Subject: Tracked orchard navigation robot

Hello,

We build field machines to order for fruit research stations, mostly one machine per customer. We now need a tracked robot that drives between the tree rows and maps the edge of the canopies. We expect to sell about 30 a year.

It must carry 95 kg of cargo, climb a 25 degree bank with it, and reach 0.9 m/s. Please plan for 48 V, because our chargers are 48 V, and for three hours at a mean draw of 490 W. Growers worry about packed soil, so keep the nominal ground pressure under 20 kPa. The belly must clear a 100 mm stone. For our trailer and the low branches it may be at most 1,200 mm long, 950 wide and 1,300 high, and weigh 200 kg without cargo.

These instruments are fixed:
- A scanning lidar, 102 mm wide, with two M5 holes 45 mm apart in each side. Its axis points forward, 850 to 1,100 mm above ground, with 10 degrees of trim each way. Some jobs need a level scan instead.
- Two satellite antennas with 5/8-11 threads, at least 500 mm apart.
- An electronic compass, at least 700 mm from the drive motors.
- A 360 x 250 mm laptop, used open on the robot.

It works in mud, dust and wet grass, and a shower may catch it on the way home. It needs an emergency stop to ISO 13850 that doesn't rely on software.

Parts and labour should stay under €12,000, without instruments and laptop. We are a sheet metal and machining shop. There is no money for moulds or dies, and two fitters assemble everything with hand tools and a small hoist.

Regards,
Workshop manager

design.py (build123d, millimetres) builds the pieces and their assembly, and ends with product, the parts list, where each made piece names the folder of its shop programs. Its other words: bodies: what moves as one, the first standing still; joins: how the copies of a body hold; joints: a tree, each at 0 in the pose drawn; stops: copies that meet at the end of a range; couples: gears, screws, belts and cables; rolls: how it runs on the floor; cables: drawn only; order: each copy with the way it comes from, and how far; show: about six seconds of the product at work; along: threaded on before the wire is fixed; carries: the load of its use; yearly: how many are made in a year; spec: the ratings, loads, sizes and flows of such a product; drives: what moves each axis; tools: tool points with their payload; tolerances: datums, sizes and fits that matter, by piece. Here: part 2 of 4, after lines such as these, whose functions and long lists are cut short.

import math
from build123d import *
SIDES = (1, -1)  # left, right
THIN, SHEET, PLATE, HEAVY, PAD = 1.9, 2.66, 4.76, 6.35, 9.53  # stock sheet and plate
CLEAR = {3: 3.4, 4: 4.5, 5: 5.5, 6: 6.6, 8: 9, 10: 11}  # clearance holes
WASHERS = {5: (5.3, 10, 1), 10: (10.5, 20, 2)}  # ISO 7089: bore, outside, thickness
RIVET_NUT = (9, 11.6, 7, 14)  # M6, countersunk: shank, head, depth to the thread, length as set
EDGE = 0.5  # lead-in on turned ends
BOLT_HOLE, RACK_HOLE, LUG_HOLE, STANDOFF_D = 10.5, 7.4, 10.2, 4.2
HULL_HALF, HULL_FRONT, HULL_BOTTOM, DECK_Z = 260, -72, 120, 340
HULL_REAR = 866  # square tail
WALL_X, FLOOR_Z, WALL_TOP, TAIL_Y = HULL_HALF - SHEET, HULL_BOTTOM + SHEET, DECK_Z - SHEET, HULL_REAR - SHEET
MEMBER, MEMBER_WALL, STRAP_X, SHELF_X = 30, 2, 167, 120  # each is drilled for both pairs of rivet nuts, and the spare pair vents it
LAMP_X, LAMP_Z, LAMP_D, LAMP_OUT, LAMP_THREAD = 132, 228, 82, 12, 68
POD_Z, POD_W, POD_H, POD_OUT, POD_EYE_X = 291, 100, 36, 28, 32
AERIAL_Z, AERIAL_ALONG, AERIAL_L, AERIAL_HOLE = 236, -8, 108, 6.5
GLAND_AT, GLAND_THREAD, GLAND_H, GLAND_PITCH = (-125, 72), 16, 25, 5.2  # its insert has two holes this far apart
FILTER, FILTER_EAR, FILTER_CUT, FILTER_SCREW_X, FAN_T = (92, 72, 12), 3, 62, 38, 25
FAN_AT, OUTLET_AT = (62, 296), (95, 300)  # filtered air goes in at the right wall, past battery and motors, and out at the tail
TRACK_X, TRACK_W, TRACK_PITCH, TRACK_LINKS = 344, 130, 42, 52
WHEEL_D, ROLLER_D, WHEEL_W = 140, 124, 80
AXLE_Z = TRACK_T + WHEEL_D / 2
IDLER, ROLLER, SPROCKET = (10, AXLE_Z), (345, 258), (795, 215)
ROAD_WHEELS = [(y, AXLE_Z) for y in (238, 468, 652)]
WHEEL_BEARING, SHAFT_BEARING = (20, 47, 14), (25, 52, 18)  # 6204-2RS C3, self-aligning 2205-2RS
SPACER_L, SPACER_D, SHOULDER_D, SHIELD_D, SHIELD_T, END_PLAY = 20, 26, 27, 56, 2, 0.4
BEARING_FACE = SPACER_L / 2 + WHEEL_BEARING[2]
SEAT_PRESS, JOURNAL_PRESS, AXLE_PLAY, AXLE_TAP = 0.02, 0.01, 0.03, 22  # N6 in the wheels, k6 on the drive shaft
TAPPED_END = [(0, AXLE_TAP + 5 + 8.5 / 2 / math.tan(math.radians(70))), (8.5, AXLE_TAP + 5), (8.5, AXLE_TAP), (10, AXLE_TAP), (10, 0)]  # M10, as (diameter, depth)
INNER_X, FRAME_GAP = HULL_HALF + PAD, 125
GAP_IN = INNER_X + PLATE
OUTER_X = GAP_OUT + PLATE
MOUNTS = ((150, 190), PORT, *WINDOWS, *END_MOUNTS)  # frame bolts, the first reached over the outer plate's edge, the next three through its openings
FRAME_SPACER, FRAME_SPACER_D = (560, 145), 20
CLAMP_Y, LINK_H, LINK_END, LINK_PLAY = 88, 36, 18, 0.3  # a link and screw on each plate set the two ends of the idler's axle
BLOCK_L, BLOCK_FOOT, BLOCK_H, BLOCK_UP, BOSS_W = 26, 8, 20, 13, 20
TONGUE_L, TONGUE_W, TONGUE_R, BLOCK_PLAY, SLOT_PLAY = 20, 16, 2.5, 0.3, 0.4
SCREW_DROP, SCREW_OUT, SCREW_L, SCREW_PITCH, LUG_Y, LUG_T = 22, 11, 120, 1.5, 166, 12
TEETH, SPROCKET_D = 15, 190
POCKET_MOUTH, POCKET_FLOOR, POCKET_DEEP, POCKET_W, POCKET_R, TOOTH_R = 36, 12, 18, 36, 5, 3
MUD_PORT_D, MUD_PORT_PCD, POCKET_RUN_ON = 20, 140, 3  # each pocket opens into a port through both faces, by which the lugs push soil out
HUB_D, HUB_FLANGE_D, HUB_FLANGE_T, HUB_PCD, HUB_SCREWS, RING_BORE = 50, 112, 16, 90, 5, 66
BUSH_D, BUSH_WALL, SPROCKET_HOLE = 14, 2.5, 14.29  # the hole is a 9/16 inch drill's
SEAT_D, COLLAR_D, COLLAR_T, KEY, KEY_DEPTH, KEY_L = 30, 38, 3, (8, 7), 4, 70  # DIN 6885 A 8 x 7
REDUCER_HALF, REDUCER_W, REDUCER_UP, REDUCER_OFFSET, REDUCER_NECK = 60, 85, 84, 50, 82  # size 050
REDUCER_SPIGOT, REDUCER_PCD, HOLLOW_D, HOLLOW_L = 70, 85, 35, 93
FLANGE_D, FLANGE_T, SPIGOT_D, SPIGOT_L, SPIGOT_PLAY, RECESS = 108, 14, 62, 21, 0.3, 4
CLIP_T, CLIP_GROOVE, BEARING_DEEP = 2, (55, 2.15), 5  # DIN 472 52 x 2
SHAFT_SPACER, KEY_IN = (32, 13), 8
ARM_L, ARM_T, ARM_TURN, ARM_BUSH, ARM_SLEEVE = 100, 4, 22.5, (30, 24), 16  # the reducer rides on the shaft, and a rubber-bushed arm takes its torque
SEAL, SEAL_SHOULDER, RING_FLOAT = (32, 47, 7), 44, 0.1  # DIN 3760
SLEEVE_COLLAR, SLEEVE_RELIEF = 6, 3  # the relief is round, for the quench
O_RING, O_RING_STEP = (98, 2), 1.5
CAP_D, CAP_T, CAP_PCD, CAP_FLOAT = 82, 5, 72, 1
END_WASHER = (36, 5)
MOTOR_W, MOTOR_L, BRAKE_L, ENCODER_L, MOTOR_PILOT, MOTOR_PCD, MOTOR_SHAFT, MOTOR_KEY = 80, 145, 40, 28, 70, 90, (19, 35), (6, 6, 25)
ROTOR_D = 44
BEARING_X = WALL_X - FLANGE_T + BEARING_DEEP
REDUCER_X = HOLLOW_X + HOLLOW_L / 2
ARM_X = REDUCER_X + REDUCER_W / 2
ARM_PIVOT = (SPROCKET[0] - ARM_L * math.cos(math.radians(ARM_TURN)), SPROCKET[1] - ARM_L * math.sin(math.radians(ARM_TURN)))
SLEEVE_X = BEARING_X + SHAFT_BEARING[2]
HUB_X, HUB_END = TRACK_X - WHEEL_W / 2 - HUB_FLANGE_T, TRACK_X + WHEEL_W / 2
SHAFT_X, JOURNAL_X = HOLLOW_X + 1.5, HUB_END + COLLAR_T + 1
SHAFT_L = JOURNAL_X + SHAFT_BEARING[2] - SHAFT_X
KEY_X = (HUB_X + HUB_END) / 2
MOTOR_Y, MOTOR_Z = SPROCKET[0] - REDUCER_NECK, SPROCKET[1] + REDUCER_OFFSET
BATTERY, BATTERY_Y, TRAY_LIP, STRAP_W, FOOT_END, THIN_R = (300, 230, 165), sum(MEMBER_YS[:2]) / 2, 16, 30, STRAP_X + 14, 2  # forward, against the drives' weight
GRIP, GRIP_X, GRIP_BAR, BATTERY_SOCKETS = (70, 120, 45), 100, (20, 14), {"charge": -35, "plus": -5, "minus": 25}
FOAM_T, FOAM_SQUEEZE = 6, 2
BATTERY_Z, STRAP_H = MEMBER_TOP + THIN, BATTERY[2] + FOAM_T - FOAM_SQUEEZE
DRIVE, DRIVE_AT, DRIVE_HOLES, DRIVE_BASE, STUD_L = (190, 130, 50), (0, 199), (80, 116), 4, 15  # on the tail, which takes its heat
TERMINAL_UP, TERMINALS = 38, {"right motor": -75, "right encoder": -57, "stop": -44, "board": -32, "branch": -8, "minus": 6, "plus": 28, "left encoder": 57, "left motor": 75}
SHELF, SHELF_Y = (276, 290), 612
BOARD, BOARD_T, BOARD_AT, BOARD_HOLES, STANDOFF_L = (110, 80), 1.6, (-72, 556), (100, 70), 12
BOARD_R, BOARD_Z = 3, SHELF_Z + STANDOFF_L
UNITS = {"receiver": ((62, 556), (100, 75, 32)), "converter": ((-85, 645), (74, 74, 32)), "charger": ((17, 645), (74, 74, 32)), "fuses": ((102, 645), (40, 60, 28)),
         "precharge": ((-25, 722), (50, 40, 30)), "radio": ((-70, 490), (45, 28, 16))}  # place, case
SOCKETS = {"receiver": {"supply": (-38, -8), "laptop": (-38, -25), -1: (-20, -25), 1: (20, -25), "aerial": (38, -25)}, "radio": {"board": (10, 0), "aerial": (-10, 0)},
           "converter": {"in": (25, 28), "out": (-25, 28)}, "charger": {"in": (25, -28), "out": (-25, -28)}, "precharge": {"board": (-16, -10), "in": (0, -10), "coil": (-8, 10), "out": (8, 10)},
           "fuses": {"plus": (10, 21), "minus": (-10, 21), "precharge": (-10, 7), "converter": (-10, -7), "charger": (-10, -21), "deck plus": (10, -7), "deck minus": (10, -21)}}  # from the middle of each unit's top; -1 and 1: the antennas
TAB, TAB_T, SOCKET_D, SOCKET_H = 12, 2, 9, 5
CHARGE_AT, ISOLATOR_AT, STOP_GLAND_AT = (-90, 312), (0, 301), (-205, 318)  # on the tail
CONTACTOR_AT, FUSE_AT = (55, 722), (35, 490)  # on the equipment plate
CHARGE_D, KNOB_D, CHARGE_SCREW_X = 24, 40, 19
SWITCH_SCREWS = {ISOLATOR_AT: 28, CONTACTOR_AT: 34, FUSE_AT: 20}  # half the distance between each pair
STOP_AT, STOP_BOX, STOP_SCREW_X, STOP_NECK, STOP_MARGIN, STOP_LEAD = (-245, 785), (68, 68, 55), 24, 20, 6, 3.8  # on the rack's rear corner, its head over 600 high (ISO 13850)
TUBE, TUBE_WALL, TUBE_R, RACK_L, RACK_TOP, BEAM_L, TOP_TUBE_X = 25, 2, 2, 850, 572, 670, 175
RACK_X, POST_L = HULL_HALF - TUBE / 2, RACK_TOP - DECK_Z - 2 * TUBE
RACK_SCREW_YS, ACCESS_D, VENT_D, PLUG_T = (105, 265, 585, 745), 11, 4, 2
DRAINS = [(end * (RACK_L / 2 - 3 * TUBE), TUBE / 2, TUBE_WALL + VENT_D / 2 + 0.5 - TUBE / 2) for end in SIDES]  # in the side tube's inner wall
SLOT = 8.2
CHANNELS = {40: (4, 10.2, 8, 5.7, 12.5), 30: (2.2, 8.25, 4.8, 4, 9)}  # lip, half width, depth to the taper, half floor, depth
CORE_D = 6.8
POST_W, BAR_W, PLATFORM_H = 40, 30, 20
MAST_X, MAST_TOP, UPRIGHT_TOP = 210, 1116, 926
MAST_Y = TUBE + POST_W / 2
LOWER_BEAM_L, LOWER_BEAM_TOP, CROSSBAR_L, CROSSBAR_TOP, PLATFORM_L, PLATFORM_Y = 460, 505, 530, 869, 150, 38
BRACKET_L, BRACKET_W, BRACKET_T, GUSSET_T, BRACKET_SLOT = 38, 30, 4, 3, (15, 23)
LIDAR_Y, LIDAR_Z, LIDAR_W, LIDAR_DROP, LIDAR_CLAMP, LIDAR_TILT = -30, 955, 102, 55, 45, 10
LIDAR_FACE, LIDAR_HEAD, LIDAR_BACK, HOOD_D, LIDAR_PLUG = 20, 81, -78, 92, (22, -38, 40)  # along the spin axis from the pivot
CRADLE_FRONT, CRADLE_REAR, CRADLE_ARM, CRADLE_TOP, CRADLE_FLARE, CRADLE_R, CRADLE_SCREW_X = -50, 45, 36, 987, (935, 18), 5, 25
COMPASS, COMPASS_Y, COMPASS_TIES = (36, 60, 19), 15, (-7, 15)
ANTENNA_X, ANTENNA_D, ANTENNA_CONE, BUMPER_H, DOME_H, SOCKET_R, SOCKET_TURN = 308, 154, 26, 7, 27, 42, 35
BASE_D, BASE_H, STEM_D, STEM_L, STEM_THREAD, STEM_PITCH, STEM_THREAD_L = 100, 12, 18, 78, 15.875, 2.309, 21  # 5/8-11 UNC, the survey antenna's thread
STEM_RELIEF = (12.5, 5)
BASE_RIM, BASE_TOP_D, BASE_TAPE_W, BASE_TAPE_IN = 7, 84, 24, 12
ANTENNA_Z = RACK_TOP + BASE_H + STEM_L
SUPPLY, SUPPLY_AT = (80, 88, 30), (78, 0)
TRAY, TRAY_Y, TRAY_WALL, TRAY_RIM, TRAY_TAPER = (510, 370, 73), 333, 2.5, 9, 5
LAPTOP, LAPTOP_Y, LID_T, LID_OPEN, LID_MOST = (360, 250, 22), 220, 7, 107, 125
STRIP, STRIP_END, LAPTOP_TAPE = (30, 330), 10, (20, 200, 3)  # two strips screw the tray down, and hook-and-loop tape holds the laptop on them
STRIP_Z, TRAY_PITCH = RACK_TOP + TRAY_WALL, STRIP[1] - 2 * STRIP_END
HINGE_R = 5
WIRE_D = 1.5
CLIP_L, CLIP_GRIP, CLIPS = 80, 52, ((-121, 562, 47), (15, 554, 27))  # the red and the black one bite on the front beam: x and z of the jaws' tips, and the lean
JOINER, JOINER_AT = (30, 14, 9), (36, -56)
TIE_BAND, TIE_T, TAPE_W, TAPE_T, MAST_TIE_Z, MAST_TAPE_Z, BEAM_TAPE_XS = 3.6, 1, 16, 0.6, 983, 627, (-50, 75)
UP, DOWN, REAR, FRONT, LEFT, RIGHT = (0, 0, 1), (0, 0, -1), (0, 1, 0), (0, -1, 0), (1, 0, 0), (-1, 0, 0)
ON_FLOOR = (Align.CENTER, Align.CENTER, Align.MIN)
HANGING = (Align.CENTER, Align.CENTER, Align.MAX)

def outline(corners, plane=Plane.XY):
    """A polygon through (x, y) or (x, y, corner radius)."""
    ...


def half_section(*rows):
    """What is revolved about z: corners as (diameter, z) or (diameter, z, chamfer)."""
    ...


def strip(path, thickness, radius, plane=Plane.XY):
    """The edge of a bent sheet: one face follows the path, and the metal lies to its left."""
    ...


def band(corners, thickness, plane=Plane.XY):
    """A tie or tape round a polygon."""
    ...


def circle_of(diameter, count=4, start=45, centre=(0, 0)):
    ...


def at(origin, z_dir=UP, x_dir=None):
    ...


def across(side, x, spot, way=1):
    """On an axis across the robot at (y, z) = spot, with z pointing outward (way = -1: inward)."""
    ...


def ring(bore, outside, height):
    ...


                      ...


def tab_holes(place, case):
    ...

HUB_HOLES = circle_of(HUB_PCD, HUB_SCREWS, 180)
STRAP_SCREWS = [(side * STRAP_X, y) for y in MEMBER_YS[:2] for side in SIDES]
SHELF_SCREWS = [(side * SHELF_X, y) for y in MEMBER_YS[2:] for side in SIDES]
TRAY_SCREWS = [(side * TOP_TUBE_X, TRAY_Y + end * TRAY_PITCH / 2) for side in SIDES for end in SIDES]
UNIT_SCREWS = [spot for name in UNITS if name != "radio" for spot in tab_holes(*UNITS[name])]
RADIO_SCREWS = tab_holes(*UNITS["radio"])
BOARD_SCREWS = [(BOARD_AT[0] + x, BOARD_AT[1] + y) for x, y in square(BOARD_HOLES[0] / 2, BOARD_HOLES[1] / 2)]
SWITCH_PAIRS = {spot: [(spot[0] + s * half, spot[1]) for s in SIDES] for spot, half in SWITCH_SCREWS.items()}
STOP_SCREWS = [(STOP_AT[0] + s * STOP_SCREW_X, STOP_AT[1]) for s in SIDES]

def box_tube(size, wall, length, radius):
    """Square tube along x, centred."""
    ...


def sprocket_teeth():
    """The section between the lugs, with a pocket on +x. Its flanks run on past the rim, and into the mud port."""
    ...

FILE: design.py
MUD_PORTS = circle_of(MUD_PORT_PCD, TEETH, 0)


def sprocket_blank():
    with BuildPart() as part:
        revolve(half_section((HUB_D + 0.1, 0, EDGE), (SPROCKET_D, 0), (SPROCKET_D, -WHEEL_W / 2, 2), (HUB_D + 0.1, -WHEEL_W / 2, 1)), Axis.Z)
    return part.part


def make_sprocket_half():
    """Two of these meet at z = 0, with the teeth between their rims."""
    with BuildPart() as part:
        add(sprocket_blank())
        with BuildSketch():
            Circle(SPROCKET_D / 2 + 1)
            add(sprocket_teeth(), mode=Mode.SUBTRACT)
        extrude(amount=-POCKET_W / 2, mode=Mode.SUBTRACT)
        for spots, d in ((HUB_HOLES, SPROCKET_HOLE), (MUD_PORTS, MUD_PORT_D)):
            with Locations(*spots):
                Hole(d / 2)
    return part.part


def keyway(bore, width, depth, plane=Plane.XY):
    return outline([(0, -width / 2), (bore / 2 + depth, -width / 2), (bore / 2 + depth, width / 2), (0, width / 2)], plane)


HUB_KEYWAY = KEY[1] - KEY_DEPTH + 0.3


def make_sprocket_hub():
    length = HUB_END - HUB_X
    with BuildPart() as part:
        revolve(half_section((SEAT_D, 0, EDGE), (HUB_FLANGE_D, 0, 1), (HUB_FLANGE_D, HUB_FLANGE_T, 1), (HUB_D, HUB_FLANGE_T), (HUB_D, length, 1), (SEAT_D, length, 1)), Axis.Z)
        extrude(keyway(SEAT_D, KEY[0], HUB_KEYWAY), length, UP, mode=Mode.SUBTRACT)
        with Locations(*HUB_HOLES):
            Hole(8 / 2)
    return part.part


def make_sprocket_bush(): return ring(BUSH_D - 2 * BUSH_WALL, BUSH_D, WHEEL_W)  # the screws clamp these, not the plastic


def make_clamp_ring():
    with BuildPart() as part:
        add(ring(RING_BORE, HUB_FLANGE_D, PLATE))
        with Locations(*HUB_HOLES):
            Hole(CLEAR[8] / 2)
    return part.part


SHAFT_KEYWAYS = ((SHAFT_BEARING[0], KEY_IN, KEY_IN + KEY_L), (SEAT_D, KEY_X - SHAFT_X - KEY_L / 2, KEY_X - SHAFT_X + KEY_L / 2))  # diameter, from, to


def make_drive_shaft():
    """Both bearings are pressed on; reducer and hub slide on."""
    slip, tight = SHAFT_BEARING[0] - AXLE_PLAY, SHAFT_BEARING[0] + JOURNAL_PRESS
    seat, step, collar, journal = BEARING_X - 1 - SHAFT_X, HUB_X + 1.5 - SHAFT_X, HUB_END - SHAFT_X, JOURNAL_X - SHAFT_X
    with BuildPart() as part:
        revolve(half_section(*TAPPED_END, (slip, 0, 1), (slip, seat - 1), (tight, seat), (tight, step),
                             (SEAT_D - AXLE_PLAY, step, 1), (SEAT_D - AXLE_PLAY, collar), (COLLAR_D, collar), (COLLAR_D, collar + COLLAR_T, EDGE), (SEAT_D, collar + COLLAR_T),
                             (SEAT_D, journal), (tight, journal), (tight, SHAFT_L, 1), (0, SHAFT_L)), Axis.Z)
        for diameter, start, end in SHAFT_KEYWAYS:
            with BuildSketch(Plane.YZ.offset(diameter / 2 - KEY_DEPTH)):
                with Locations((0, (start + end) / 2)):
                    SlotOverall(end - start, KEY[0], rotation=90)
            extrude(amount=KEY[1], mode=Mode.SUBTRACT)
    return part.part


SLEEVE_BORE, SLEEVE_L = SHAFT_BEARING[0] + 0.05, HUB_X - SLEEVE_X


def seal_sleeve(stock):
    """With this much a side left for grinding, on the bore and on the lip's track."""
    bore, track, collar = SLEEVE_BORE - 2 * stock, SEAL[0] + 2 * stock, SLEEVE_L - SLEEVE_COLLAR
    cove, cove_z = SEAL[0] - 1 + SLEEVE_RELIEF, collar - SLEEVE_RELIEF / 2
    with BuildPart() as part:
        revolve(half_section((bore, 0, EDGE + stock), (SEAL[0] - 1.5, 0), (track, 2 + stock * 8 / 3), (track, cove_z), (cove, collar),
                             (COLLAR_D + 2, collar, EDGE), (COLLAR_D + 2, SLEEVE_L, EDGE), (bore, SLEEVE_L, 1 + stock)), Axis.Z)
        with Locations((0, 0, cove_z)):
            Torus(cove / 2, SLEEVE_RELIEF / 2, mode=Mode.SUBTRACT)
    return part.part


def make_seal_sleeve(): return seal_sleeve(0)


def make_shaft_spacer():
    (outside, length), bore = SHAFT_SPACER, SHAFT_BEARING[0] + 0.1
    with BuildPart() as part:
        revolve(half_section((bore, 0, EDGE), (outside, 0, EDGE), (outside, length, EDGE), (bore, length, EDGE)), Axis.Z)
    return part.part


def make_end_washer():
    with BuildPart() as part:
        revolve(half_section((BOLT_HOLE, 0), (END_WASHER[0], 0, EDGE), (END_WASHER[0], END_WASHER[1], EDGE), (BOLT_HOLE, END_WASHER[1])), Axis.Z)
    return part.part


def make_drive_flange():
    """Seats the inner bearing, which locates the shaft, and both seals; z = 0 is its inboard face."""
    end, seat, (groove, width) = FLANGE_T + SPIGOT_L, SHAFT_BEARING[1], CLIP_GROOVE
    step, floor = FLANGE_T - O_RING_STEP, BEARING_DEEP + SHAFT_BEARING[2] + RING_FLOAT
    with BuildPart() as part:
        revolve(half_section((seat, 0, EDGE), (FLANGE_D, 0, 1), (FLANGE_D, step, EDGE), (O_RING[0], step), (O_RING[0], FLANGE_T), (SPIGOT_D, FLANGE_T), (SPIGOT_D, end, 1),
                             (SEAL[1], end, EDGE), (SEAL[1], end - SEAL[2] - 1), (SEAL_SHOULDER, end - SEAL[2] - 1), (SEAL_SHOULDER, floor), (seat, floor),
                             (seat, BEARING_DEEP), (groove, BEARING_DEEP), (groove, BEARING_DEEP - width), (seat, BEARING_DEEP - width)), Axis.Z)
        with Locations(*circle_of(REDUCER_PCD)):
            Hole(8 / 2)
    return part.part


def make_torque_arm():
    """Lies on the reducer's face at z = 0, with its eye on -x."""
    disc, eye = REDUCER_PCD / 2 + 9.5, ARM_BUSH[0] / 2 + 3
    with BuildPart() as part:
        with BuildSketch():
            Circle(disc)
            Polygon((0, disc - 10), (-ARM_L, eye - 2), (-ARM_L, 2 - eye), (0, 10 - disc), align=None)
        extrude(amount=ARM_T)
        with Locations((-ARM_L, 0)):
            Cylinder(eye, ARM_BUSH[1], align=ON_FLOOR)
            Hole(ARM_BUSH[0] / 2)
        Hole(REDUCER_SPIGOT / 2 + 0.1)
        with Locations(*circle_of(REDUCER_PCD, 8, ARM_TURN)):
            Hole(CLEAR[8] / 2)
    return part.part


def make_arm_bush(): return ring(ARM_SLEEVE, *ARM_BUSH)
def make_arm_sleeve(): return ring(BOLT_HOLE, ARM_SLEEVE, WALL_X - ARM_X + 1)


def make_bearing_cap():
    """The outer bearing floats in it; z = 0 lies on the outer plate."""
    mouth, floor = JOURNAL_X - OUTER_X, JOURNAL_X + SHAFT_BEARING[2] + CAP_FLOAT - OUTER_X
    with BuildPart() as part:
        revolve(half_section((0, floor), (SHAFT_BEARING[1] + 0.03, floor), (SHAFT_BEARING[1] + 0.03, mouth, EDGE), (SPIGOT_D, mouth, 1), (SPIGOT_D, 0), (CAP_D, 0), (CAP_D, CAP_T, EDGE), (0, CAP_T)), Axis.Z)
        with Locations(*circle_of(CAP_PCD)):
            Hole(CLEAR[4] / 2)
    return part.part


INPUT_AXIS = Plane((-REDUCER_NECK, REDUCER_OFFSET, 0), x_dir=REAR, z_dir=LEFT)  # from the motor's face into the reducer
GEAR_D, PINION_D = 74, 25


def make_reducer_case():
    """About its output axis z; the input lies along x."""
    with BuildPart() as part:
        extrude(outline([(-REDUCER_HALF, -REDUCER_HALF, 14), (REDUCER_HALF, -REDUCER_HALF, 14), (REDUCER_HALF, REDUCER_UP, 14), (-REDUCER_HALF, REDUCER_UP, 14)]), REDUCER_W / 2, both=True)
        with Locations(*[(0, REDUCER_UP, z) for z in range(-30, 31, 12)]):
            Box(2 * REDUCER_HALF, 10, 6, mode=Mode.SUBTRACT)  # cooling ribs
        Cylinder(REDUCER_SPIGOT / 2, REDUCER_W + 2 * RECESS - 0.4)
        with Locations(INPUT_AXIS):
            Cylinder(30, REDUCER_NECK - REDUCER_HALF + 14, align=ON_FLOOR)
        with BuildSketch(INPUT_AXIS):
            RectangleRounded(MOTOR_W, MOTOR_W, 6)
            with Locations(*circle_of(MOTOR_PCD)):
                Circle(3, mode=Mode.SUBTRACT)
        extrude(amount=14)
        with Locations(INPUT_AXIS):
            Cylinder(MOTOR_PILOT / 2 + 0.02, 4, align=ON_FLOOR, mode=Mode.SUBTRACT)
            Cylinder(13, 6, align=ON_FLOOR, mode=Mode.SUBTRACT)
            with Locations((0, 0, 4.8)):
                Cylinder(16.1, REDUCER_NECK + REDUCER_HALF - 12.8, align=ON_FLOOR, mode=Mode.SUBTRACT)
        Cylinder(GEAR_D / 2 + 4, 40, mode=Mode.SUBTRACT)
        Hole(HOLLOW_D / 2 + 0.1)
        for side in SIDES:
            with Locations(*[at((x, y, side * REDUCER_W / 2), (0, 0, side)) for x, y in circle_of(REDUCER_PCD)]):
                Cylinder(4, 16, align=HANGING, mode=Mode.SUBTRACT)
            with Locations(at((0, 0, side * HOLLOW_L / 2), (0, 0, side))):
                Cylinder(SEAL_SHOULDER / 2, 2, align=HANGING, mode=Mode.SUBTRACT)
    return part.part


def make_reducer_output():
    with BuildPart() as part:
        Cylinder(HOLLOW_D / 2, HOLLOW_L)
        Cylinder(GEAR_D / 2, 26)
        Hole(SHAFT_BEARING[0] / 2)
        extrude(keyway(SHAFT_BEARING[0], KEY[0], HUB_KEYWAY), HOLLOW_L, both=True, mode=Mode.SUBTRACT)
    return part.part


def make_reducer_input():
    """Along z from the motor's face."""
    end = REDUCER_NECK + REDUCER_HALF - 8.2
    with BuildPart() as part:
        revolve(half_section((MOTOR_SHAFT[0], 5, EDGE), (32, 5), (32, 48), (PINION_D, 48), (PINION_D, end - 14), (32, end - 14), (32, end), (0, end), (0, MOTOR_SHAFT[1] + 3), (MOTOR_SHAFT[0], MOTOR_SHAFT[1] + 3)), Axis.Z)
        extrude(keyway(MOTOR_SHAFT[0], MOTOR_KEY[0], 2.8), MOTOR_SHAFT[1] + 3, UP, mode=Mode.SUBTRACT)
    return part.part


def motor_frame(plane):
    """The 80 mm frame, its corners hollowed for the screws."""
    with BuildSketch(plane) as sketch:
        RectangleRounded(MOTOR_W, MOTOR_W, 6)
        with Locations(*circle_of(MOTOR_PCD + 18)):
            Circle(17, mode=Mode.SUBTRACT)
    return sketch.sketch


def make_motor_stator():
    """z = 0 is the mounting face, the shaft points to +z, and the sockets stand on +x."""
    with BuildPart() as part:
        with BuildSketch():
            RectangleRounded(MOTOR_W, MOTOR_W, 6)
            with Locations(*circle_of(MOTOR_PCD)):
                Circle(CLEAR[6] / 2, mode=Mode.SUBTRACT)
        extrude(amount=-8)
        extrude(motor_frame(Plane.XY), MOTOR_L, DOWN)
        Cylinder(MOTOR_PILOT / 2, 3, align=ON_FLOOR)
        with Locations((MOTOR_W / 2 + 8, 0, 30 - MOTOR_L)):
            Box(16, 26, 30)
        with Locations((0, 0, -MOTOR_L / 2)):
            Cylinder(ROTOR_D / 2 + 0.6, MOTOR_L - 36, mode=Mode.SUBTRACT)
        Hole(10.05)
    return part.part


def make_motor_rotor():
    d, out = MOTOR_SHAFT
    tail = -MOTOR_L - BRAKE_L
    with BuildPart() as part:
        revolve(half_section((0, out), (d - 0.02, out, EDGE), (d - 0.02, 3), (20, 3), (20, -18.2), (ROTOR_D, -18.2), (ROTOR_D, 18.2 - MOTOR_L), (20, 18.2 - MOTOR_L), (20, -MOTOR_L + 2), (14, -MOTOR_L + 2),
                             (14, tail + 26), (54, tail + 26), (54, tail + 21), (8, tail + 21), (8, tail - 10), (36, tail - 10), (36, tail - 12), (0, tail - 12)), Axis.Z)
        with Locations((d / 2 - 3.5, 0, out - 15)):
            add(make_motor_key(), mode=Mode.SUBTRACT)
    return part.part


def make_motor_brake():
    with BuildPart() as part:
        extrude(motor_frame(Plane.XY), BRAKE_L, DOWN)
        with Locations((MOTOR_W / 2 + 5, 0, 12 - BRAKE_L)):
            Box(10, 12, 16)
        half, top = MOTOR_W / 2, MOTOR_W / 2 + 16
        extrude(strip([(-5, half), (top, half), (top, -half), (-5, -half)], 3, 5, Plane.XY.offset(-4)), 10, DOWN)  # the bail that latches it open, for towing
        with Locations((0, 0, 23.5 - BRAKE_L)):
            Cylinder(28, 5.6, mode=Mode.SUBTRACT)
        Hole(7.5)
    return part.part


def make_motor_encoder():
    with BuildPart() as part:
        revolve(half_section((0, -ENCODER_L), (70, -ENCODER_L, 4), (70, 0), (10, 0), (10, -9), (40, -9), (40, -14), (0, -14)), Axis.Z)
        with Locations(at((30, 0, -ENCODER_L / 2), LEFT)):
            Cylinder(7, 10, align=ON_FLOOR)
    return part.part


# ---------------------------------------------------------------- battery and electrics

def make_battery():
    with BuildPart() as part:
        Box(*BATTERY, align=ON_FLOOR)
        fillet(part.edges().filter_by(Axis.Z, reverse=True), 4)
        with Locations((BATTERY_SOCKETS["plus"], BATTERY[1] / 2, BATTERY[2] - 30)):
            Box(90, 30, 24)  # keyed power and charge sockets
        with Locations(*[(side * GRIP_X, 0, BATTERY[2]) for side in SIDES]):  # two carrying handles, sunk into the top
            Box(*GRIP, align=HANGING, mode=Mode.SUBTRACT)
            Box(GRIP_BAR[0], GRIP[1], GRIP_BAR[1], align=HANGING)
    return part.part


def make_battery_tray():
    half = BATTERY[1] / 2 + THIN + 0.4
    with BuildPart() as part:
        extrude(strip([(-half, TRAY_LIP), (-half, 0), (half, 0), (half, TRAY_LIP)], THIN, THIN_R, Plane.YZ), FOOT_END, both=True)
        with Locations(*[(x, y - BATTERY_Y) for x, y in STRAP_SCREWS]):
            Hole(CLEAR[6] / 2 + 0.2)
        with BuildSketch():
            with GridLocations(140, 0, 2, 1):
                RectangleRounded(110, 130, 12)
        extrude(amount=THIN, mode=Mode.SUBTRACT)
    return part.part


def make_battery_strap():
    half = BATTERY[0] / 2 + 0.5
    with BuildPart() as part:
        extrude(strip([(-FOOT_END, 0), (-half, 0), (-half, STRAP_H), (half, STRAP_H), (half, 0), (FOOT_END, 0)], THIN, THIN_R, Plane.XZ), STRAP_W / 2, both=True)
        with Locations(*[(side * STRAP_X, 0) for side in SIDES]):
            Hole(CLEAR[6] / 2 + 0.7)
    return part.part


def make_battery_pad():
    with BuildPart() as part:
        with BuildSketch():
            RectangleRounded(BATTERY[0] - 20, STRAP_W, 3)
        extrude(amount=FOAM_T)
    return part.part


def make_equipment_plate():
    with BuildPart() as part:
        with BuildSketch():
            with Locations((0, SHELF_Y)):
                RectangleRounded(*SHELF, 8)
            for spots, d in ((SHELF_SCREWS, CLEAR[6] + 0.4), (UNIT_SCREWS + RADIO_SCREWS, 4), (BOARD_SCREWS, STANDOFF_D), (SWITCH_PAIRS[CONTACTOR_AT] + SWITCH_PAIRS[FUSE_AT], CLEAR[5])):
                with Locations(*spots):
                    Circle(d / 2, mode=Mode.SUBTRACT)
        extrude(amount=PLATE)
    return part.part


def make_controller_board():
    with BuildPart() as part:
        with BuildSketch():
            RectangleRounded(*BOARD, BOARD_R)
            with GridLocations(*BOARD_HOLES, 2, 2):
                Circle(3.2 / 2, mode=Mode.SUBTRACT)
        extrude(amount=BOARD_T)
    return part.part


def make_motor_drive():
    length, width, height = DRIVE
    with BuildPart() as part:
        Box(length, width, DRIVE_BASE, align=ON_FLOOR)
        Box(length - 20, width - 30, height, align=ON_FLOOR)
        with Locations(*[(x, TERMINAL_UP, height) for x in TERMINALS.values()]):
            Box(11, 16, SOCKET_H, align=ON_FLOOR)
        with Locations((0, -20, height)), GridLocations(10, 0, 16, 1):
            Box(5, width - 50, 24, mode=Mode.SUBTRACT)  # upright fins
        with GridLocations(*DRIVE_HOLES, 2, 2):
            Hole(CLEAR[5] / 2)
    return part.part


def tabbed_case(case, sockets=(), fins=0):
    """A small unit with a screw tab at each end."""
    length, width, height = case
    with BuildPart() as part:
        with BuildSketch():
            RectangleRounded(length, width, 2)
        extrude(amount=height)
        with BuildSketch():
            RectangleRounded(length + 2 * TAB, 16, 4)
        extrude(amount=TAB_T)
        with Locations(*tab_holes((0, 0), case)):
            Hole(CLEAR[4] / 2)
        if sockets:
            with Locations(*[(x, y, height) for x, y in sockets]):
                Cylinder(SOCKET_D / 2, SOCKET_H, align=ON_FLOOR)
        if fins:
            with Locations((0, 0, height)), GridLocations(length / (fins + 1), 0, fins, 1):
                Box(4, width - 32, 12, mode=Mode.SUBTRACT)
    return part.part


def make_satellite_receiver(): return tabbed_case(UNITS["receiver"][1], SOCKETS["receiver"].values())
def make_lamp_converter(): return tabbed_case(UNITS["converter"][1], SOCKETS["converter"].values(), fins=8)
def make_laptop_converter(): return tabbed_case(UNITS["charger"][1], SOCKETS["charger"].values(), fins=8)
def make_precharge_relay(): return tabbed_case(UNITS["precharge"][1], SOCKETS["precharge"].values())
def make_radio_receiver(): return tabbed_case(UNITS["radio"][1], SOCKETS["radio"].values())
def make_branch_fuses(): return tabbed_case(UNITS["fuses"][1], SOCKETS["fuses"].values())


def make_stop_box():
    """Both leads leave by the gland in its floor."""
    with BuildPart() as part:
        with BuildSketch():
            RectangleRounded(*STOP_BOX[:2], 6)
        extrude(amount=STOP_BOX[2])
        fillet(part.edges().group_by(Axis.Z)[-1], 3)
        Cylinder(STOP_NECK / 2, 20, align=HANGING)
        with GridLocations(2 * STOP_SCREW_X, 0, 2, 1):
            Cylinder(4 / 2, 10, align=ON_FLOOR, mode=Mode.SUBTRACT)
    return part.part


def make_stop_button():
    """The box's lid is z = 0."""
    with BuildPart() as part:
        revolve(half_section((0, 0), (29, 0), (29, 8, 1), (20, 8), (20, 16), (40, 16), (40, 28, 5), (0, 28)), Axis.Z)
    return part.part


def make_stop_plate():
    """Fills the corner between the rear beam and the right top tube."""
    x, y = STOP_AT[0] - STOP_BOX[0] / 2 - STOP_MARGIN, STOP_AT[1] - STOP_BOX[1] / 2 - STOP_MARGIN
    tube, beam = -TOP_TUBE_X - TUBE / 2, RACK_L - TUBE
    with BuildPart() as part:
        extrude(outline([(x, y, 12), (tube, y), (tube, beam), (x, beam)]), PLATE, UP)
        for spots, d in (([STOP_AT], STOP_NECK + 2), (STOP_SCREWS, CLEAR[4] + 0.5)):
            with Locations(*spots):
                Hole(d / 2)
    return part.part


def air_filter(depth):
    """Louvres over a filter mat, on the panel's outer face at z = 0; the mat is drawn solid."""
    length, width, height = FILTER
    with BuildPart() as part:
        with BuildSketch():
            RectangleRounded(length, width, 4)
        extrude(amount=FILTER_EAR)
        Box(FILTER_CUT + 2, width, height, align=ON_FLOOR)
        with BuildSketch():
            RectangleRounded(FILTER_CUT - 1, FILTER_CUT - 1, 3)
        extrude(amount=-depth)
        with Locations((0, 0, height)), GridLocations(0, 8, 1, 7):
            Box(FILTER_CUT - 6, 4, 12, mode=Mode.SUBTRACT)
        with Locations((0, 0, -depth)):
            Cylinder(FILTER_CUT / 2 - 3, depth - 2, align=ON_FLOOR, mode=Mode.SUBTRACT)
        with GridLocations(2 * FILTER_SCREW_X, 0, 2, 1):
            Hole(CLEAR[4] / 2)
    return part.part


def make_outlet_filter(): return air_filter(6)


def make_filter_fan():
    with BuildPart() as part:
        add(air_filter(FAN_T + 2))
        with Locations((0, 0, -FAN_T - 2)):
            Cylinder(13, FAN_T, align=ON_FLOOR)
            with PolarLocations(20, 7):
                Box(17, 1.5, FAN_T - 8, align=ON_FLOOR)
    return part.part


def make_charge_socket():
    with BuildPart() as part:
        with BuildSketch():
            SlotOverall(2 * CHARGE_SCREW_X + 22, 34)
        extrude(amount=3)
        revolve(half_section((0, -28), (CHARGE_D, -28, 1), (CHARGE_D, 3), (26, 3), (26, 14, 2), (0, 14)), Axis.Z)
        with GridLocations(2 * CHARGE_SCREW_X, 0, 2, 1):
            Hole(CLEAR[4] / 2)
    return part.part


def switchgear(spot, case, stud_x):
    """Stands on z = 0, with two tapped holes in it and two M8 terminals."""
    with BuildPart() as part:
        with BuildSketch():
            RectangleRounded(case[0], case[1], case[3])
        extrude(amount=case[2])
        with Locations(*[(side * stud_x, 0, case[2]) for side in SIDES]):
            Cylinder(6.5, 6, align=ON_FLOOR)
            Cylinder(4, 14, align=ON_FLOOR)
        with GridLocations(2 * SWITCH_SCREWS[spot], 0, 2, 1):
            Cylinder(5 / 2, 10, align=ON_FLOOR, mode=Mode.SUBTRACT)
    return part.part


SWITCHGEAR = {"isolator": (ISOLATOR_AT, (68, 68, 40, 6), 16), "contactor": (CONTACTOR_AT, (80, 58, 52, 24), 14), "fuse": (FUSE_AT, (110, 36, 26, 4), 40)}


def make_contactor(): return switchgear(*SWITCHGEAR["contactor"])
def make_main_fuse(): return switchgear(*SWITCHGEAR["fuse"])


def make_isolator():
    with BuildPart() as part:
        add(switchgear(*SWITCHGEAR["isolator"]))
        Cylinder(KNOB_D / 2, 10, align=HANGING)
        Box(10, KNOB_D - 4, 24, align=HANGING)
    return part.part


# ---------------------------------------------------------------- fittings of the nose (z = 0 on its outer face)

def make_headlight():
    with BuildPart() as part:
        revolve(half_section((0, -55), (44, -55), (LAMP_THREAD - 4, -40), (LAMP_THREAD - 4, -16), (LAMP_THREAD, -16), (LAMP_THREAD, 0), (LAMP_D + 2, 0), (LAMP_D + 2, LAMP_OUT - 3, 1),
                             (62, LAMP_OUT - 3), (50, -8), (0, -8)), Axis.Z)
    return part.part


def make_headlight_ring():
    with BuildPart() as part:
        revolve(half_section((65, LAMP_OUT - 3), (LAMP_D, LAMP_OUT - 3), (LAMP_D, LAMP_OUT), (65, LAMP_OUT)), Axis.Z)
    return part.part


def make_headlight_lens():
    with BuildPart() as part:
        with BuildSketch(Plane.XZ):
            with BuildLine():
                Polyline((0, 9), (0, -8), (23, -8), (23, -4))
                RadiusArc((23, -4), (0, 9), -27)
            make_face()
        revolve(axis=Axis.Z)
    return part.part


def make_camera_pod():
    with BuildPart() as part:
        with BuildSketch():
            SlotOverall(POD_W, POD_H)
        extrude(amount=POD_OUT)
        fillet(part.edges().group_by(Axis.Z)[-1], 4)
        with Locations((0, 0, POD_OUT)):
            Cylinder(11, 3, align=ON_FLOOR)
            Cylinder(7, 2, align=HANGING, mode=Mode.SUBTRACT)
            Cylinder(7, 3, align=ON_FLOOR, mode=Mode.SUBTRACT)
            with GridLocations(2 * POD_EYE_X, 0, 2, 1):
                Cylinder(9, 3, align=HANGING, mode=Mode.SUBTRACT)
        with GridLocations(2 * POD_EYE_X, 0, 2, 1):
            Cylinder(4 / 2, 10, align=ON_FLOOR, mode=Mode.SUBTRACT)
    return part.part


def make_pod_lamp():
    with BuildPart() as part:
        revolve(half_section((0, 0), (18, 0), (18, 4.5, 1.2), (0, 4.5)), Axis.Z)
    return part.part


def make_aerial():
    """An elbow on an SMA bulkhead; the rod stands along y."""
    with BuildPart() as part:
        revolve(half_section((0, -10), (6.35, -10), (6.35, 0), (12, 0), (12, 6), (10, 6), (10, 14), (0, 14)), Axis.Z)
        with Locations(at((0, -9, 17), REAR)):
            Cylinder(6.5, 28, align=ON_FLOOR)
            Cone(6, 4.5, AERIAL_L + 9, align=ON_FLOOR)
    return part.part


# ---------------------------------------------------------------- rack

def make_side_tube():
    with BuildPart() as part:
        add(box_tube(TUBE, TUBE_WALL, RACK_L, TUBE_R))
        for y in RACK_SCREW_YS:
            with Locations((y - RACK_L / 2, 0, 0)):
                Cylinder(ACCESS_D / 2, TUBE, align=ON_FLOOR, mode=Mode.SUBTRACT)
                Cylinder(RACK_HOLE / 2, TUBE, align=HANGING, mode=Mode.SUBTRACT)
        with Locations(*[at(spot, REAR) for spot in DRAINS]):
            Hole(VENT_D / 2, TUBE / 2)
    return part.part


def vented_tube(length):
    with BuildPart() as part:
        add(box_tube(TUBE, TUBE_WALL, length, TUBE_R))
        with Locations((TUBE - length / 2, 0, 0)):
            Cylinder(VENT_D / 2, TUBE, align=HANGING, mode=Mode.SUBTRACT)  # weld vent
    return part.part


def make_deck_beam(): return vented_tube(2 * WALL_X)  # carries the deck between the hatches
def make_rack_post(): return vented_tube(POST_L)
def make_top_beam(): return box_tube(TUBE, TUBE_WALL, BEAM_L, TUBE_R)


TUBE_HOLES = [(RACK_L / 2 - y, 0, TUBE / 2) for _, y in TRAY_SCREWS[:2]]  # under the tray

def make_top_tube():
    with BuildPart() as part:
        add(vented_tube(RACK_L - 2 * TUBE))
        with Locations(*TUBE_HOLES):
            CounterSinkHole(RIVET_NUT[0] / 2, RIVET_NUT[1] / 2, TUBE_WALL + 1, 90)
    return part.part


# ---------------------------------------------------------------- gantry

def t_slot(series):
    """Opens at y = 0 and runs to -y."""
    lip, half, taper, floor, depth = CHANNELS[series]
    side = [(SLOT / 2, 1), (SLOT / 2, -lip), (half, -lip), (half, -taper), (floor, -depth)]
    return outline([(-x, y) for x, y in side] + side[::-1])


def profile_section(series, cells=1):
    """A slotted profile of one or two cells, its long side along y."""
    half, middles = series / 2, [(0, series * (k - (cells - 1) / 2)) for k in range(cells)]
    corner = 0.39 * series
    with BuildSketch() as sketch:
        RectangleRounded(series, cells * series, 2)
        with Locations(*[Location((side * half, y), -side * 90) for side in SIDES for _, y in middles], *[Location((0, side * cells * half), 90 - side * 90) for side in SIDES]):
            add(t_slot(series), mode=Mode.SUBTRACT)
        with Locations(*middles):
            Circle(CORE_D / 2, mode=Mode.SUBTRACT)
        with GridLocations(2 * corner, 2 * corner + (cells - 1) * series, 2, 2):
            Circle(0.06 * series, mode=Mode.SUBTRACT)
        if cells > 1:
            Polygon((17, 7), (10, 7), (4, 13), (-4, 13), (-10, 7), (-17, 7), (-17, -7), (-10, -7), (-4, -13), (4, -13), (10, -7), (17, -7), align=None, mode=Mode.SUBTRACT)
    return sketch.sketch


def platform_section():
    with BuildSketch() as sketch:
        RectangleRounded(BAR_W, PLATFORM_H, 2)
        with Locations(Location((0, -PLATFORM_H / 2), 180)):
            add(t_slot(BAR_W), mode=Mode.SUBTRACT)
        with Locations((0, 4.5)):
            Circle(CORE_D / 2, mode=Mode.SUBTRACT)
            with GridLocations(18, 0, 2, 1):
                RectangleRounded(7, 7, 1, mode=Mode.SUBTRACT)
    return sketch.sketch


def profile(section, length):
    with BuildPart() as part:
        extrude(section, length, UP)
    return part.part


def make_mast(): return profile(profile_section(POST_W), MAST_TOP - DECK_Z)
def make_upright(): return profile(profile_section(POST_W), UPRIGHT_TOP - DECK_Z)
def make_lower_beam(): return profile(profile_section(POST_W, 2), LOWER_BEAM_L)
def make_crossbar(): return profile(profile_section(BAR_W), CROSSBAR_L)
def make_platform(): return profile(platform_section(), PLATFORM_L)


# ---------------------------------------------------------------- sensors and computer

def make_lidar_bracket():
    """z = 0 lies on the crossbar."""
    half, top, pivot = LIDAR_W / 2 + PLATE, CRADLE_TOP - CROSSBAR_TOP, (LIDAR_Y, LIDAR_Z - CROSSBAR_TOP)
    waist, heel, bend = CRADLE_FLARE[0] - CROSSBAR_TOP, CRADLE_FLARE[1], CRADLE_R + PLATE
    neck = half - bend - PLATE
    with BuildPart() as part:
        extrude(strip([(-half, top), (-half, 0), (half, 0), (half, top)], PLATE, CRADLE_R, Plane.XZ.offset(-CRADLE_FRONT)), heel - CRADLE_FRONT, REAR)
        arm = [(CRADLE_FRONT, 0), (heel, 0), (heel, bend + 2), (CRADLE_FRONT + CRADLE_ARM, waist, 30), (CRADLE_FRONT + CRADLE_ARM, top, 6), (CRADLE_FRONT, top, 6)]
        extrude(outline(arm, Plane.YZ), half, both=True, mode=Mode.INTERSECT)
        foot = [(neck, heel), (neck, heel + PLATE), (half, heel + PLATE), (half, CRADLE_REAR, 5)]
        extrude(outline(foot + [(-x, *rest) for x, *rest in foot[::-1]]), PLATE, UP)
        with BuildSketch(Plane.YZ):
            with Locations(pivot):
                Circle(5.3 / 2)
            with BuildLine(mode=Mode.PRIVATE):
                swing = CenterArc(pivot, LIDAR_CLAMP, -90 - LIDAR_TILT, 2 * LIDAR_TILT)
            SlotArc(swing, 5.3)
        extrude(amount=half, both=True, mode=Mode.SUBTRACT)
        with Locations(*[(side * CRADLE_SCREW_X, TUBE - BAR_W / 2) for side in SIDES]):
            Hole(CLEAR[8] / 2)
    return part.part


LIDAR_SEAM = [(LIDAR_W / 2, LIDAR_BACK + 6), (-LIDAR_DROP, LIDAR_BACK + 28)]  # (y, z): the slanted joint of housing and base


def lidar_section():
    with BuildSketch() as sketch:
        Circle(LIDAR_W / 2)
        with Locations((0, 6)):
            RectangleRounded(LIDAR_W, LIDAR_DROP + 6, 2, align=(Align.CENTER, Align.MAX))
    return sketch.sketch


def lidar_block(end):
    """The lidar's outline, about its spin axis z, from the seam to this z."""
    with BuildPart() as part:
        with BuildSketch(Plane.XY.offset(LIDAR_BACK)):
            add(lidar_section())
        extrude(amount=LIDAR_FACE - LIDAR_BACK)
        extrude(outline([*LIDAR_SEAM, (-LIDAR_DROP, end), (LIDAR_W / 2, end)], Plane.YZ), LIDAR_W, both=True, mode=Mode.INTERSECT)
    return part.part


def make_lidar_housing():
    with BuildPart() as part:
        add(lidar_block(LIDAR_FACE))
        with Locations((0, LIDAR_W / 2, LIDAR_FACE - 30)):
            Box(26, 4, 40, mode=Mode.SUBTRACT)  # display
        with Locations(at((0, LIDAR_W / 2 - 2, LIDAR_FACE - 39), REAR)):
            with GridLocations(16, 12, 2, 2):
                Hole(2, 1)  # status lamps
            Box(6, 10, 2, mode=Mode.SUBTRACT)
        with BuildSketch(Plane.XY.offset(LIDAR_FACE - 27)):  # the seam of its two shells
            Rectangle(2 * LIDAR_W, 2 * LIDAR_W)
            offset(lidar_section(), -0.6, mode=Mode.SUBTRACT)
        extrude(amount=-0.8, mode=Mode.SUBTRACT)
        with Locations(*[at((side * LIDAR_W / 2, y, 0), (side, 0, 0)) for side in SIDES for y in (0, -LIDAR_CLAMP)]):
            Cylinder(5 / 2, 8, align=HANGING, mode=Mode.SUBTRACT)
        with Locations((0, 0, LIDAR_FACE)):
            Cylinder(4.05, 20, align=HANGING, mode=Mode.SUBTRACT)
    return part.part


def make_lidar_base():
    with BuildPart() as part:
        add(lidar_block(LIDAR_BACK))
        with Locations(*[(side * LIDAR_PLUG[0], LIDAR_PLUG[1], LIDAR_BACK) for side in SIDES]):
            Cylinder(7.5, LIDAR_PLUG[2] - 10, align=HANGING)  # M12 plugs
            Cylinder(5, LIDAR_PLUG[2], align=HANGING)
    return part.part


def make_lidar_window():
    face, top = LIDAR_FACE, LIDAR_HEAD
    with BuildPart() as part:
        revolve(half_section((66, face), (LIDAR_W - 2, face), (LIDAR_W - 2, face + 7, 2), (72, face + 9), (HOOD_D - 5, top - 21), (HOOD_D, top - 21), (HOOD_D, top, 3), (62, top), (61, top - 1), (58, top - 1), (57, top), (0, top),
                             (0, top - 18), (HOOD_D - 10, top - 18), (66, face + 9)), Axis.Z)
        with Locations(*[(x, y, face + 9) for x, y in circle_of(LIDAR_W - 16)]):  # the screws of its flange
            Cylinder(3.5, 3, align=HANGING, mode=Mode.SUBTRACT)
            Cylinder(2.7, 3, align=HANGING)
            Cylinder(1.2, 1.5, align=HANGING, mode=Mode.SUBTRACT)
        with Locations((0, 0, top), (0, HOOD_D / 2 - 10, top)):  # the marks of its axis and of its zero
            Hole(2, 0.8)
    return part.part


def make_lidar_mirror():
    with BuildPart() as part:
        revolve(half_section((0, LIDAR_FACE - 19.8), (8, LIDAR_FACE - 19.8), (8, LIDAR_FACE + 0.2), (34, LIDAR_FACE + 0.2), (34, LIDAR_FACE + 40), (0, LIDAR_FACE + 40)), Axis.Z)
        split(bisect_by=Plane((0, 0, LIDAR_FACE + 22), z_dir=(0, 1, 1)), keep=Keep.BOTTOM)
    return part.part


def make_compass():
    with BuildPart() as part:
        Box(*COMPASS, align=ON_FLOOR)
        chamfer(part.edges().filter_by(Axis.Z), 2)
        with Locations(at((0, COMPASS[1] / 2, COMPASS[2] / 2), REAR)):
            Cylinder(5, 14, align=ON_FLOOR)
    return part.part


def compass_tie(y):
    """Round the compass, the platform and the bracket under it; z = 0 is the mast's top."""
    low, top, half = TUBE - y - TIE_BAND / 2 - BRACKET_L - 6, PLATFORM_H + COMPASS[2], COMPASS[0] / 2
    with BuildPart() as part:
        extrude(band([(-BAR_W / 2, low), (BAR_W / 2, low), (half, PLATFORM_H), (half, top), (-half, top), (-half, PLATFORM_H)], TIE_T, Plane.XZ), TIE_BAND / 2, both=True)
        with Locations((half - 4, 0, top + TIE_T / 2)):
            Box(5, 6, 5, align=ON_FLOOR)
            Box(TIE_T, TIE_BAND, 9, align=ON_FLOOR)
    return part.part


def make_front_tie(): return compass_tie(COMPASS_TIES[0])
def make_rear_tie(): return compass_tie(COMPASS_TIES[1])


def wrap(size, thickness, width):
    with BuildPart() as part:
        with BuildSketch():
            RectangleRounded(size + 2 * thickness, size + 2 * thickness, 2 + thickness)
            RectangleRounded(size, size, 2, mode=Mode.SUBTRACT)
        extrude(amount=width / 2, both=True)
    return part.part


def make_mast_tape(): return wrap(POST_W, TAPE_T, TAPE_W)
def make_beam_tape(): return wrap(TUBE, TAPE_T, TAPE_W + 6)


def make_post_tie():
    """Round a post and the two leads on its inner face."""
    half, reach = TUBE / 2, TUBE / 2 + STOP_LEAD
    with BuildPart() as part:
        extrude(band([(-half, -half), (half, -half), (reach, -GLAND_PITCH), (reach, GLAND_PITCH), (half, half), (-half, half)], TIE_T), TIE_BAND / 2, both=True)
    return part.part


def make_crocodile_clip():
    """From the tips of its jaws along z, opened over a tube."""
    half = TUBE / 2
    jaw = [(half, TUBE), (half, 0), (half + 1.5, 0), (half + 3, TUBE + 1), (4, CLIP_GRIP - 8), (4, CLIP_GRIP)]
    with BuildPart() as part:
        extrude(outline([(0, TUBE + 10), *jaw, *[(-y, z) for y, z in jaw[::-1]]], Plane.YZ), 3.5, both=True)
        with Locations(at((0, 0, CLIP_GRIP - 11), LEFT)):
            Cylinder(1.5, 8)
    return part.part


def make_clip_sleeve():
    with BuildPart() as part:
        revolve(half_section((0, CLIP_GRIP), (10, CLIP_GRIP), (9, CLIP_L, 1.5), (0, CLIP_L)), Axis.Z)
    return part.part


def make_lead_joiner():
    """Two crimps side by side in a sealing sleeve."""
    with BuildPart() as part:
        Box(*JOINER, align=ON_FLOOR)
        fillet(part.edges().filter_by(Axis.X), 3)
    return part.part


def make_mast_tie():
    with BuildPart() as part:
        add(wrap(POST_W, TIE_T, TIE_BAND))
        with Locations(at((-POST_W / 2 - TIE_T / 2, 5 - POST_W / 2, 0), RIGHT)):
            Box(5, 6, 5, align=ON_FLOOR)
            Box(TIE_T, TIE_BAND, 16, align=ON_FLOOR)
    return part.part


def lashing(side):
    """Wire slantwise round an upright and the rack's front beam, twisted shut in front."""
    x, front, back, high, low = side * (POST_W + WIRE_D) / 2, -WIRE_D / 2, TUBE + POST_W + WIRE_D / 2, (TUBE + WIRE_D) / 2, -(TUBE + WIRE_D) / 2
    with BuildPart() as part:
        with BuildLine() as loop:
            FilletPolyline((x, back, high), (x, front, high), (-x, front, low), (-x, back, low), radius=2, close=True)
        with BuildSketch(Plane(loop.line @ 0, z_dir=loop.line % 0)):
            Circle(WIRE_D / 2)
        sweep()
        with Locations(at((-x / 2, front - 0.3, low / 2), FRONT)):
            Cylinder(0.6 * WIRE_D, 14, align=ON_FLOOR)
    return part.part


def make_left_lashing(): return lashing(1)
def make_right_lashing(): return lashing(-1)


def make_magnetic_base():
    with BuildPart() as part:
        revolve(half_section((0, 0), (BASE_D, 0), (BASE_D, BASE_RIM), (BASE_TOP_D, BASE_H), (10, BASE_H), (10, BASE_H + 14, 0.6), (0, BASE_H + 14)), Axis.Z)
    return part.part


def make_base_tape():
    """Round a magnetic base and the beam under it, whose top is z = 0."""
    rim, top = [math.sqrt(d * d / 4 - BASE_TAPE_IN ** 2) for d in (BASE_D, BASE_TOP_D)]
    half = [(TUBE / 2, -TUBE), (rim, 0), (rim, BASE_RIM), (top, BASE_H)]
    with BuildPart() as part:
        extrude(band(half + [(-y, z) for y, z in half[::-1]], TAPE_T, Plane.YZ), BASE_TAPE_W / 2, both=True)
    return part.part


def make_antenna_stem():
    relief, run_out = STEM_RELIEF
    with BuildPart() as part:
        revolve(half_section(*TAPPED_END, (STEM_D, 0, EDGE), (STEM_D, STEM_L), (relief, STEM_L), (relief, STEM_L + run_out),
                             (STEM_THREAD, STEM_L + run_out), (STEM_THREAD, STEM_L + STEM_THREAD_L, 1.5), (0, STEM_L + STEM_THREAD_L)), Axis.Z)
    return part.part


def make_antenna_housing():
    with BuildPart() as part:
        revolve(half_section((STEM_THREAD, 0), (46, 0), (70, 13), (ANTENNA_D - 6, ANTENNA_CONE), (ANTENNA_D - 6, ANTENNA_CONE + BUMPER_H), (0, ANTENNA_CONE + BUMPER_H), (0, STEM_THREAD_L + 2), (STEM_THREAD, STEM_THREAD_L + 2)), Axis.Z)
        with Locations((SOCKET_R, 0, 20)):
            Cylinder(7, 22, align=HANGING)  # TNC socket and plug
            Cone(3, 6, 50, align=HANGING)
    return part.part


def make_antenna_bumper():
    with BuildPart() as part:
        revolve(half_section((ANTENNA_D - 6, 0), (ANTENNA_D, 0, 1.5), (ANTENNA_D, BUMPER_H, 1.5), (ANTENNA_D - 6, BUMPER_H)), Axis.Z)
    return part.part


def make_antenna_dome():
    radius = ANTENNA_D / 2 - 3
    with BuildPart() as part:
        with BuildSketch(Plane.XZ):
            with BuildLine():
                Polyline((0, DOME_H), (0, 0), (radius, 0), (radius, 4))
                TangentArc((0, DOME_H), (radius, 4), tangent=(1, 0))
            make_face()
        revolve(axis=Axis.Z)
    return part.part


def make_lidar_converter(): return tabbed_case(SUPPLY)  # potted, with its leads leaving toward -y


def make_tray():
    length, width, height = TRAY
    top, low = [(length - 2 * inset, width - 2 * inset) for inset in (TRAY_RIM, TRAY_RIM + TRAY_TAPER)]
    with BuildPart() as part:
        for z, size in ((0, low), (height, top)):
            with BuildSketch(Plane.XY.offset(z)):
                RectangleRounded(*size, 10)
        loft()
        with BuildSketch(Plane.XY.offset(height)):
            RectangleRounded(length, width, 12)
        extrude(amount=-TRAY_RIM)
        with GridLocations(118, 0, 4, 1):
            Box(3, width - 8, height - 1, align=ON_FLOOR)
        with GridLocations(0, 180, 1, 2):
            Box(length - 8, 3, height - 1, align=ON_FLOOR)
        for z, size in ((TRAY_WALL, low), (height, top)):
            with BuildSketch(Plane.XY.offset(z)):
                RectangleRounded(size[0] - 2 * TRAY_WALL, size[1] - 2 * TRAY_WALL, 8)
        loft(mode=Mode.SUBTRACT)
        with Locations(*[(x, y - TRAY_Y) for x, y in TRAY_SCREWS]):
            Hole(4)  # drilled when it is fitted
    return part.part


def make_tray_strip():
    with BuildPart() as part:
        with BuildSketch():
            RectangleRounded(*STRIP, 5)
            with GridLocations(0, TRAY_PITCH, 1, 2):
                Circle(CLEAR[6] / 2 + 0.2, mode=Mode.SUBTRACT)
        extrude(amount=THIN)
    return part.part


def make_laptop_tape():
    with BuildPart() as part:
        Box(*LAPTOP_TAPE, align=ON_FLOOR)
    return part.part


def make_laptop_base():
    """Its hinge edge lies on y = 0."""
    width, depth, height = LAPTOP
    with BuildPart() as part:
        with BuildSketch():
            RectangleRounded(width, depth, 6, align=(Align.CENTER, Align.MIN))
        extrude(amount=height)
        with Locations((0, 90, height)):
            Box(width - 40, 110, 3, mode=Mode.SUBTRACT)
        with Locations((0, 90, height - 1.5)), GridLocations(20, 21, 15, 5):
            Box(17, 17, 1.2, align=ON_FLOOR)
        with Locations((0, 198, height)):
            Box(110, 70, 1, mode=Mode.SUBTRACT)
        with Locations(*[(side * 130, HINGE_R, height) for side in SIDES]):
            Box(30, HINGE_R, HINGE_R, align=ON_FLOOR)
            with Locations(at((0, 0, HINGE_R), LEFT)):
                Cylinder(HINGE_R - 0.5, 30)
                Cylinder(2, 46)
    return part.part


def make_laptop_lid():
    """About its hinge x, drawn shut."""
    width, depth, _ = LAPTOP
    with BuildPart() as part:
        with BuildSketch(Plane.XY.offset(-LID_T / 2)):
            RectangleRounded(width, depth - HINGE_R, 3, align=(Align.CENTER, Align.MIN))
        extrude(amount=LID_T)
        with Locations(at((0, 0, 0), LEFT)):
            Cylinder(HINGE_R - 0.5, width - 6)
        with Locations((0, depth / 2 + 4, -LID_T / 2)):
            Box(width - 16, depth - 44, 1.6, mode=Mode.SUBTRACT)  # screen
        with GridLocations(260, 0, 2, 1):
            Box(30.4, 3 * HINGE_R, 3 * HINGE_R, mode=Mode.SUBTRACT)
            with Locations(at((0, 0, 0), LEFT)):
                Cylinder(2, 46.4, mode=Mode.SUBTRACT)
    return part.part


SHEETING = ([(200, -205, 228, 14), (235, -218, 230, 48), (300, -222, 226, 112), (420, -222, 222, 128), (560, -218, 222, 130), (700, -212, 226, 112), (790, -205, 228, 70), (818, -190, 222, 24)],
            [(330, 150, 200, 96), (400, 120, 222, 160), (560, 115, 226, 172), (680, 125, 228, 150), (780, 150, 224, 96)])  # y, from x, to x, height


def make_sheeting():
    """Folded white sheeting that lies on the hatches."""
    with BuildPart() as part:
        for heap, lift in zip(SHEETING, (0, 30)):
            for y, x0, x1, height in heap:
                with BuildSketch(Plane.XZ.offset(-y)):
                    with BuildLine():
                        Line((x0, lift), (x1, lift))
                        Bezier((x1, lift), (x1 + 4, 1.2 * height), ((x0 + x1) / 2, 0.85 * height), (x0 - 4, 1.2 * height), (x0, lift))
                    make_face()
            loft()
    return part.part


# ---------------------------------------------------------------- places

FIXED_AXLES = [*ROAD_WHEELS, ROLLER]
AXLES = [(side, spot) for side in SIDES for spot in (*FIXED_AXLES, IDLER)]
WASHER_T = WASHERS[10][2]
BEARING_SEATS = (TRACK_X - BEARING_FACE, TRACK_X + SPACER_L / 2)
SCREW_Z = AXLE_Z - SCREW_DROP
ADJUSTERS = [(side * x, side) for side in SIDES for x in (GAP_IN, OUTER_X)]  # the face of each plate that carries the screw, and the way it looks
ARMS = [across(side, ARM_X, SPROCKET) * Rot(0, 0, side * ARM_TURN) for side in SIDES]
# Each washer under an M10 bolt: both ends of each axle and spacer, the tensioners' tongues and adjuster blocks, the frame's six bolts, the torque arm's
AXLE_ENDS = [place for side, spot in AXLES + [(side, FRAME_SPACER) for side in SIDES] for place in (across(side, INNER_X, spot, -1), across(side, OUTER_X, spot))]
BLOCK_CLAMPS = [place for side in SIDES for place in (across(side, INNER_X - BLOCK_PLAY, (CLAMP_Y, AXLE_Z), -1), across(side, OUTER_X + BLOCK_FOOT, (CLAMP_Y, AXLE_Z)))]
ARM_CLAMPS = [across(side, ARM_X - 1, ARM_PIVOT, -1) for side in SIDES]
FRAME_MOUNTS = [across(side, GAP_IN, spot) for side in SIDES for spot in MOUNTS]
# Each corner bracket: its corner; then for each leg the way it runs, how far out its screw stands, the lip under it and the way its slot runs
LIP_40, LIP_30, NEAR, FAR = CHANNELS[40][0], CHANNELS[30][0], *BRACKET_SLOT
BRACKETS = [*[((side * (MAST_X - POST_W / 2), MAST_Y, DECK_Z), ((-side, 0, 0), FAR, None, None), (UP, FAR, LIP_40, UP)) for side in SIDES],
            *[((side * MAST_X, TUBE, LOWER_BEAM_TOP), (FRONT, POST_W / 2, LIP_40, LEFT), (UP, FAR, LIP_40, UP)) for side in SIDES],
            *[((side * MAST_X, TUBE, CROSSBAR_TOP), (FRONT, NEAR, LIP_30, LEFT), (UP, FAR, LIP_40, UP)) for side in SIDES],
            ((MAST_X, TUBE, CROSSBAR_TOP - BAR_W), (FRONT, NEAR, LIP_30, LEFT), (DOWN, FAR, LIP_40, UP)),
            *[((-MAST_X, y, MAST_TOP), (way, FAR, LIP_30, REAR), (DOWN, FAR, LIP_40, UP)) for y, way in ((TUBE, FRONT), (TUBE + POST_W, REAR))]]
SLOT_JOINTS = [(Vector(corner) + Vector(leg[0]) * leg[1], other[0], BRACKET_T, *leg[2:]) for corner, *legs in BRACKETS for leg, other in (legs, legs[::-1])]
SLOT_JOINTS += [(Vector(side * CRADLE_SCREW_X, TUBE - BAR_W / 2, CROSSBAR_TOP), UP, PLATE, LIP_30, LEFT) for side in SIDES]  # spot, way out, grip, lip, slot
LIDAR = at((0, LIDAR_Y, LIDAR_Z), FRONT)
LIDAR_WASHERS = [across(side, LIDAR_W / 2 + PLATE, (LIDAR_Y, z)) for side in SIDES for z in (LIDAR_Z, LIDAR_Z - LIDAR_CLAMP)]
LAMPS = [at((side * LAMP_X, HULL_FRONT, LAMP_Z), FRONT) for side in SIDES]
POD = at((0, HULL_FRONT, POD_Z), FRONT)
MOTORS = [at((side * REDUCER_X, MOTOR_Y, MOTOR_Z), REAR, UP) for side in SIDES]
REDUCERS = [at((side * REDUCER_X, *SPROCKET), LEFT) for side in SIDES]
ANTENNAS = [Location((side * ANTENNA_X, TUBE / 2, ANTENNA_Z), 90 + side * (90 - SOCKET_TURN)) for side in SIDES]


def on_tail(spot, inside=False):
    return at((spot[0], TAIL_Y, spot[1]), FRONT) if inside else at((spot[0], HULL_REAR, spot[1]), REAR)


FILTERS = {"fan": across(-1, HULL_HALF, FAN_AT) * Rot(0, 0, 180), "outlet": on_tail(OUTLET_AT) * Rot(0, 0, 180)}
CLIP_PLACES = [Pos(x, TUBE / 2, z) * Rot(0, lean, 0) for x, z, lean in CLIPS]


def copies(make, places):
    piece = make()
    return [place * piece for place in places]


def each_side(make, x, spot=SPROCKET, way=1):
    return copies(make, [across(side, x, spot, way) for side in SIDES])
